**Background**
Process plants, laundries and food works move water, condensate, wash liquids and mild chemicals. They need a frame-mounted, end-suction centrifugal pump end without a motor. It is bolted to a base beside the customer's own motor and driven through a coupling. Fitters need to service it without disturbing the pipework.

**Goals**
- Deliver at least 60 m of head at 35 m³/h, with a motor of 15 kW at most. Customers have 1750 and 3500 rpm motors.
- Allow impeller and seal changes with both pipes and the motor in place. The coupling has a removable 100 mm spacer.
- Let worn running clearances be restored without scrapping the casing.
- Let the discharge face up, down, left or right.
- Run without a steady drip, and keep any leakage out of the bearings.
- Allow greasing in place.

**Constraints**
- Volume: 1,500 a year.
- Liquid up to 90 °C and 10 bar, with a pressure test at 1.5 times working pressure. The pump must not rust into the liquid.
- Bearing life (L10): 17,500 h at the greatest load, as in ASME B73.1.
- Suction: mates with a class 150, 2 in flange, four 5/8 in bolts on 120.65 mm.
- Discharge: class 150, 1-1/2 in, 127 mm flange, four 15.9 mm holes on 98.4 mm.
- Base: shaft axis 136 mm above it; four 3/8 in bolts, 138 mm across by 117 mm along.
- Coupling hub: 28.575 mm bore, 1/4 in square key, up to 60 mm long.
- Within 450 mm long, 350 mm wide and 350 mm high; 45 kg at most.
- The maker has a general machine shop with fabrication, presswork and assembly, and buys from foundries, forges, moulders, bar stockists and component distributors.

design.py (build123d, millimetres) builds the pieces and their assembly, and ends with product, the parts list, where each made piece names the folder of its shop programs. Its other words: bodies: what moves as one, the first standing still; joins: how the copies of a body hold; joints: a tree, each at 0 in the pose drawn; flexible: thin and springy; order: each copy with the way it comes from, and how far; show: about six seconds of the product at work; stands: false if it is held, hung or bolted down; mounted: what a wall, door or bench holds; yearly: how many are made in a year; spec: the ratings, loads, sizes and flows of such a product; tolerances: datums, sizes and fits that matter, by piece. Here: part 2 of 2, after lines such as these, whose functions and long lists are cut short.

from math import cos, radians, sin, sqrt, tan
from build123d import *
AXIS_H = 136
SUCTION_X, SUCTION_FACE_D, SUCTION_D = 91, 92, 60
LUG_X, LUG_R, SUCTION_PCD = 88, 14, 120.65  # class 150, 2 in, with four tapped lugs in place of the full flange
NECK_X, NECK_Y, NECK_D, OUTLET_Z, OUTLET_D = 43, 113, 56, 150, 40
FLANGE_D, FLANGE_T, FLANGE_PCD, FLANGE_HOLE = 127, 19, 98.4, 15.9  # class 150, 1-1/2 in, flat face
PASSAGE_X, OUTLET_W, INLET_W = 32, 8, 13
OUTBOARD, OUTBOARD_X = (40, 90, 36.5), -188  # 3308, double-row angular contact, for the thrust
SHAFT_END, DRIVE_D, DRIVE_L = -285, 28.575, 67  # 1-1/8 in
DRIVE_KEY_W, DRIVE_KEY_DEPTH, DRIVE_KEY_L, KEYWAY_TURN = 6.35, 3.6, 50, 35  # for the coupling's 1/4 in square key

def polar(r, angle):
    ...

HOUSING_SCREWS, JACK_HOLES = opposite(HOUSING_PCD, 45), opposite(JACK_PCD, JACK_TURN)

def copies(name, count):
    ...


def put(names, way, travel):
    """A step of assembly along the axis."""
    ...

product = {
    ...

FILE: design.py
    "bodies": {
        "frame": ["Bearing frame-1"],
        # The seal's carbon and shell also follow wear along the shaft, on the bellows
        "rotor": ["Shaft-1", "Impeller-1", "Sleeve-1", "Impeller nut-1", "Key-1", "Deflector-1", "Inboard inner ring-1", "Outboard inner ring-1", "Retaining ring-1",
                  "Seal carbon-1", "Seal bellows-1", "Seal shell-1", "Seal spring-1", "Spring plate-1", "Sleeve O-ring-1", "Nut O-ring-1"],
    },
    "joins": [
        # The inboard outer ring floats in its bore and is held by its balls
        ["Inboard inner ring-1", "Shaft-1", "press"], ["Outboard inner ring-1", "Shaft-1", "press"], ["Deflector-1", "Shaft-1", "press"],
        ["Lip seal-1", "Bearing frame-1", "press"], ["Lip seal-2", "Bearing cover-1", "press"], ["Wear ring-1", "Casing-1", "press"],
        ["Casing O-ring-1", "Seal housing-1", "press"],  # stretched into its groove
        ["Seat cup-1", "Seal housing-1", "press"], ["Seal seat-1", "Seat cup-1", "press"], ["Seal bellows-1", "Sleeve-1", "press"],
        ["Seal shell-1", "Seal bellows-1", "crimp"],  # the drive band squeezes the bellows' tail
        ["Seal carbon-1", "Seal shell-1", "crimp"],  # dents in the shell drive notches in the carbon
    ],
    "joints": [{"name": "spin", "type": "hinge", "on": "frame", "moves": "rotor", "at": [OUTBOARD_X, 0, AXIS_H], "axis": [1, 0, 0]}],
    "order": [
        {"put": ["Bearing frame-1"]},
        put(["Lip seal-1"], -1, 160),
        {"group": "shaft", "steps": [
            {"put": ["Shaft-1"]},
            put(["Inboard inner ring-1", "Inboard outer ring-1"], 1, 145),
            put(["Outboard inner ring-1", "Outboard outer ring-1"], -1, 140),
            put(["Retaining ring-1"], -1, 110)]},
        put(["@shaft"], -1, 260),
        {"group": "cover", "steps": [{"put": ["Bearing cover-1"]}, put(["Lip seal-2"], 1, 30)]},
        put(["@cover"], -1, 110),
        put(copies("Cover screw", 4), -1, 25),
        {"put": ["Grease nipple-1"], "from": [0, -1, 0], "travel": 10},
        {"put": ["Grease nipple-2"], "from": [0, 1, 0], "travel": 10},
        {"put": ["Relief plug-1"], "from": [0, 0, -1], "travel": 75},
        put(["Deflector-1"], 1, 110),
        put(["Adapter-1"], 1, 160),
        put(copies("Adapter screw", 4), 1, 80),  # tightened with both soles on a surface plate
        {"group": "housing", "steps": [{"put": ["Seal housing-1"]}, put(["Seat cup-1"], 1, 70), put(["Seal seat-1"], 1, 70), put(["Casing O-ring-1"], 1, 25)]},
        put(["@housing"], 1, 100),
        *[{"put": [f"Housing screw-{k + 1}"], "path": [[-22, 0, 0], [0, y, z]]} for k, (y, z) in enumerate(HOUSING_SCREWS)],
        put(["Sleeve-1"], 1, 100),
        # The seal head is bought put together
        {"group": "seal head", "steps": [{"put": ["Seal shell-1"]}, put(["Seal bellows-1"], -1, 25), put(["Seal carbon-1"], -1, 15)]},
        put(["@seal head"], 1, 80),
        put(["Sleeve O-ring-1"], 1, 50),
        {"put": ["Key-1"], "path": [[0, *polar(5, 90 + KEYWAY_TURN)], [50, 0, 0]]},
        put(["Seal spring-1"], 1, 70),
        put(["Spring plate-1"], 1, 55),
        put(["Impeller-1"], 1, 55),
        {"group": "nut", "steps": [{"put": ["Impeller nut-1"]}, put(["Nut O-ring-1"], -1, 10)]},
        put(["@nut"], 1, 55),  # screwed on to 27 N m with thread locker, the way that running tightens it
        {"group": "casing", "steps": [{"put": ["Casing-1"]}, put(["Wear ring-1"], -1, 110)]},
        put(["@casing"], 1, 115),  # once its screws are tight, the pump is tested with water at 18 bar
        *[{"put": [f"Casing screw-{k}" for k in side], "path": [[-27, 0, 0], [0, y, 0]]} for side, y in (((1, 2, 7, 8), 150), ((3, 4, 5, 6), -150))],
    ],
    "show": [{"move": {"spin": 1800}, "seconds": 6, "steady": True}],
    "stands": False,  # the casing overhangs the feet, which are bolted to a base plate; with the discharge down or low they stand on 45 mm blocks
    "mounted": ["Bearing frame-1", "Adapter-1"],
    "spec": {
        "size": [391.5, 307.5, AXIS_H + OUTLET_Z], "grams": 39500, "watts": 15000,  # the motor's, at 3500 rpm: 78 m at shut-off, 69 m at 40 m3/h
        "loads": [{"in": "Casing-1", "bar": 12}, {"joint": "spin", "newton_metres": 41},
                  {"on": "Impeller-1", "newtons": 1600, "way": [1, 0, 0]}, {"on": "Impeller-1", "newtons": 900, "way": [0, 0, -1]},
                  {"on": "Casing-1", "newtons": 700, "way": [0, 0, -1], "at": [NECK_X, NECK_Y, AXIS_H + OUTLET_Z]}],
        "flows": [{"of": "water", "bar": 12, "in": [SUCTION_X - 2, 0, AXIS_H], "out": [NECK_X, NECK_Y, AXIS_H + OUTLET_Z - 2], "bore": OUTLET_W}],  # narrowest between the shrouds
        # The suction has the class 150 gasket face and bolt circle, on tapped lugs and without the rim
        "mates": [["Casing-1", "class 150 flange 2", [SUCTION_X, 0, AXIS_H], [1, 0, 0]], ["Casing-1", f"PCD {SUCTION_PCD}"], ["Casing-1", f"PCD {FLANGE_PCD}"],
                  ["Shaft-1", f"keyed shaft {DRIVE_D}"], ["Shaft-1", "shaft seat 6307"], ["Bearing frame-1", "housing seat 6307"]],
    },
}
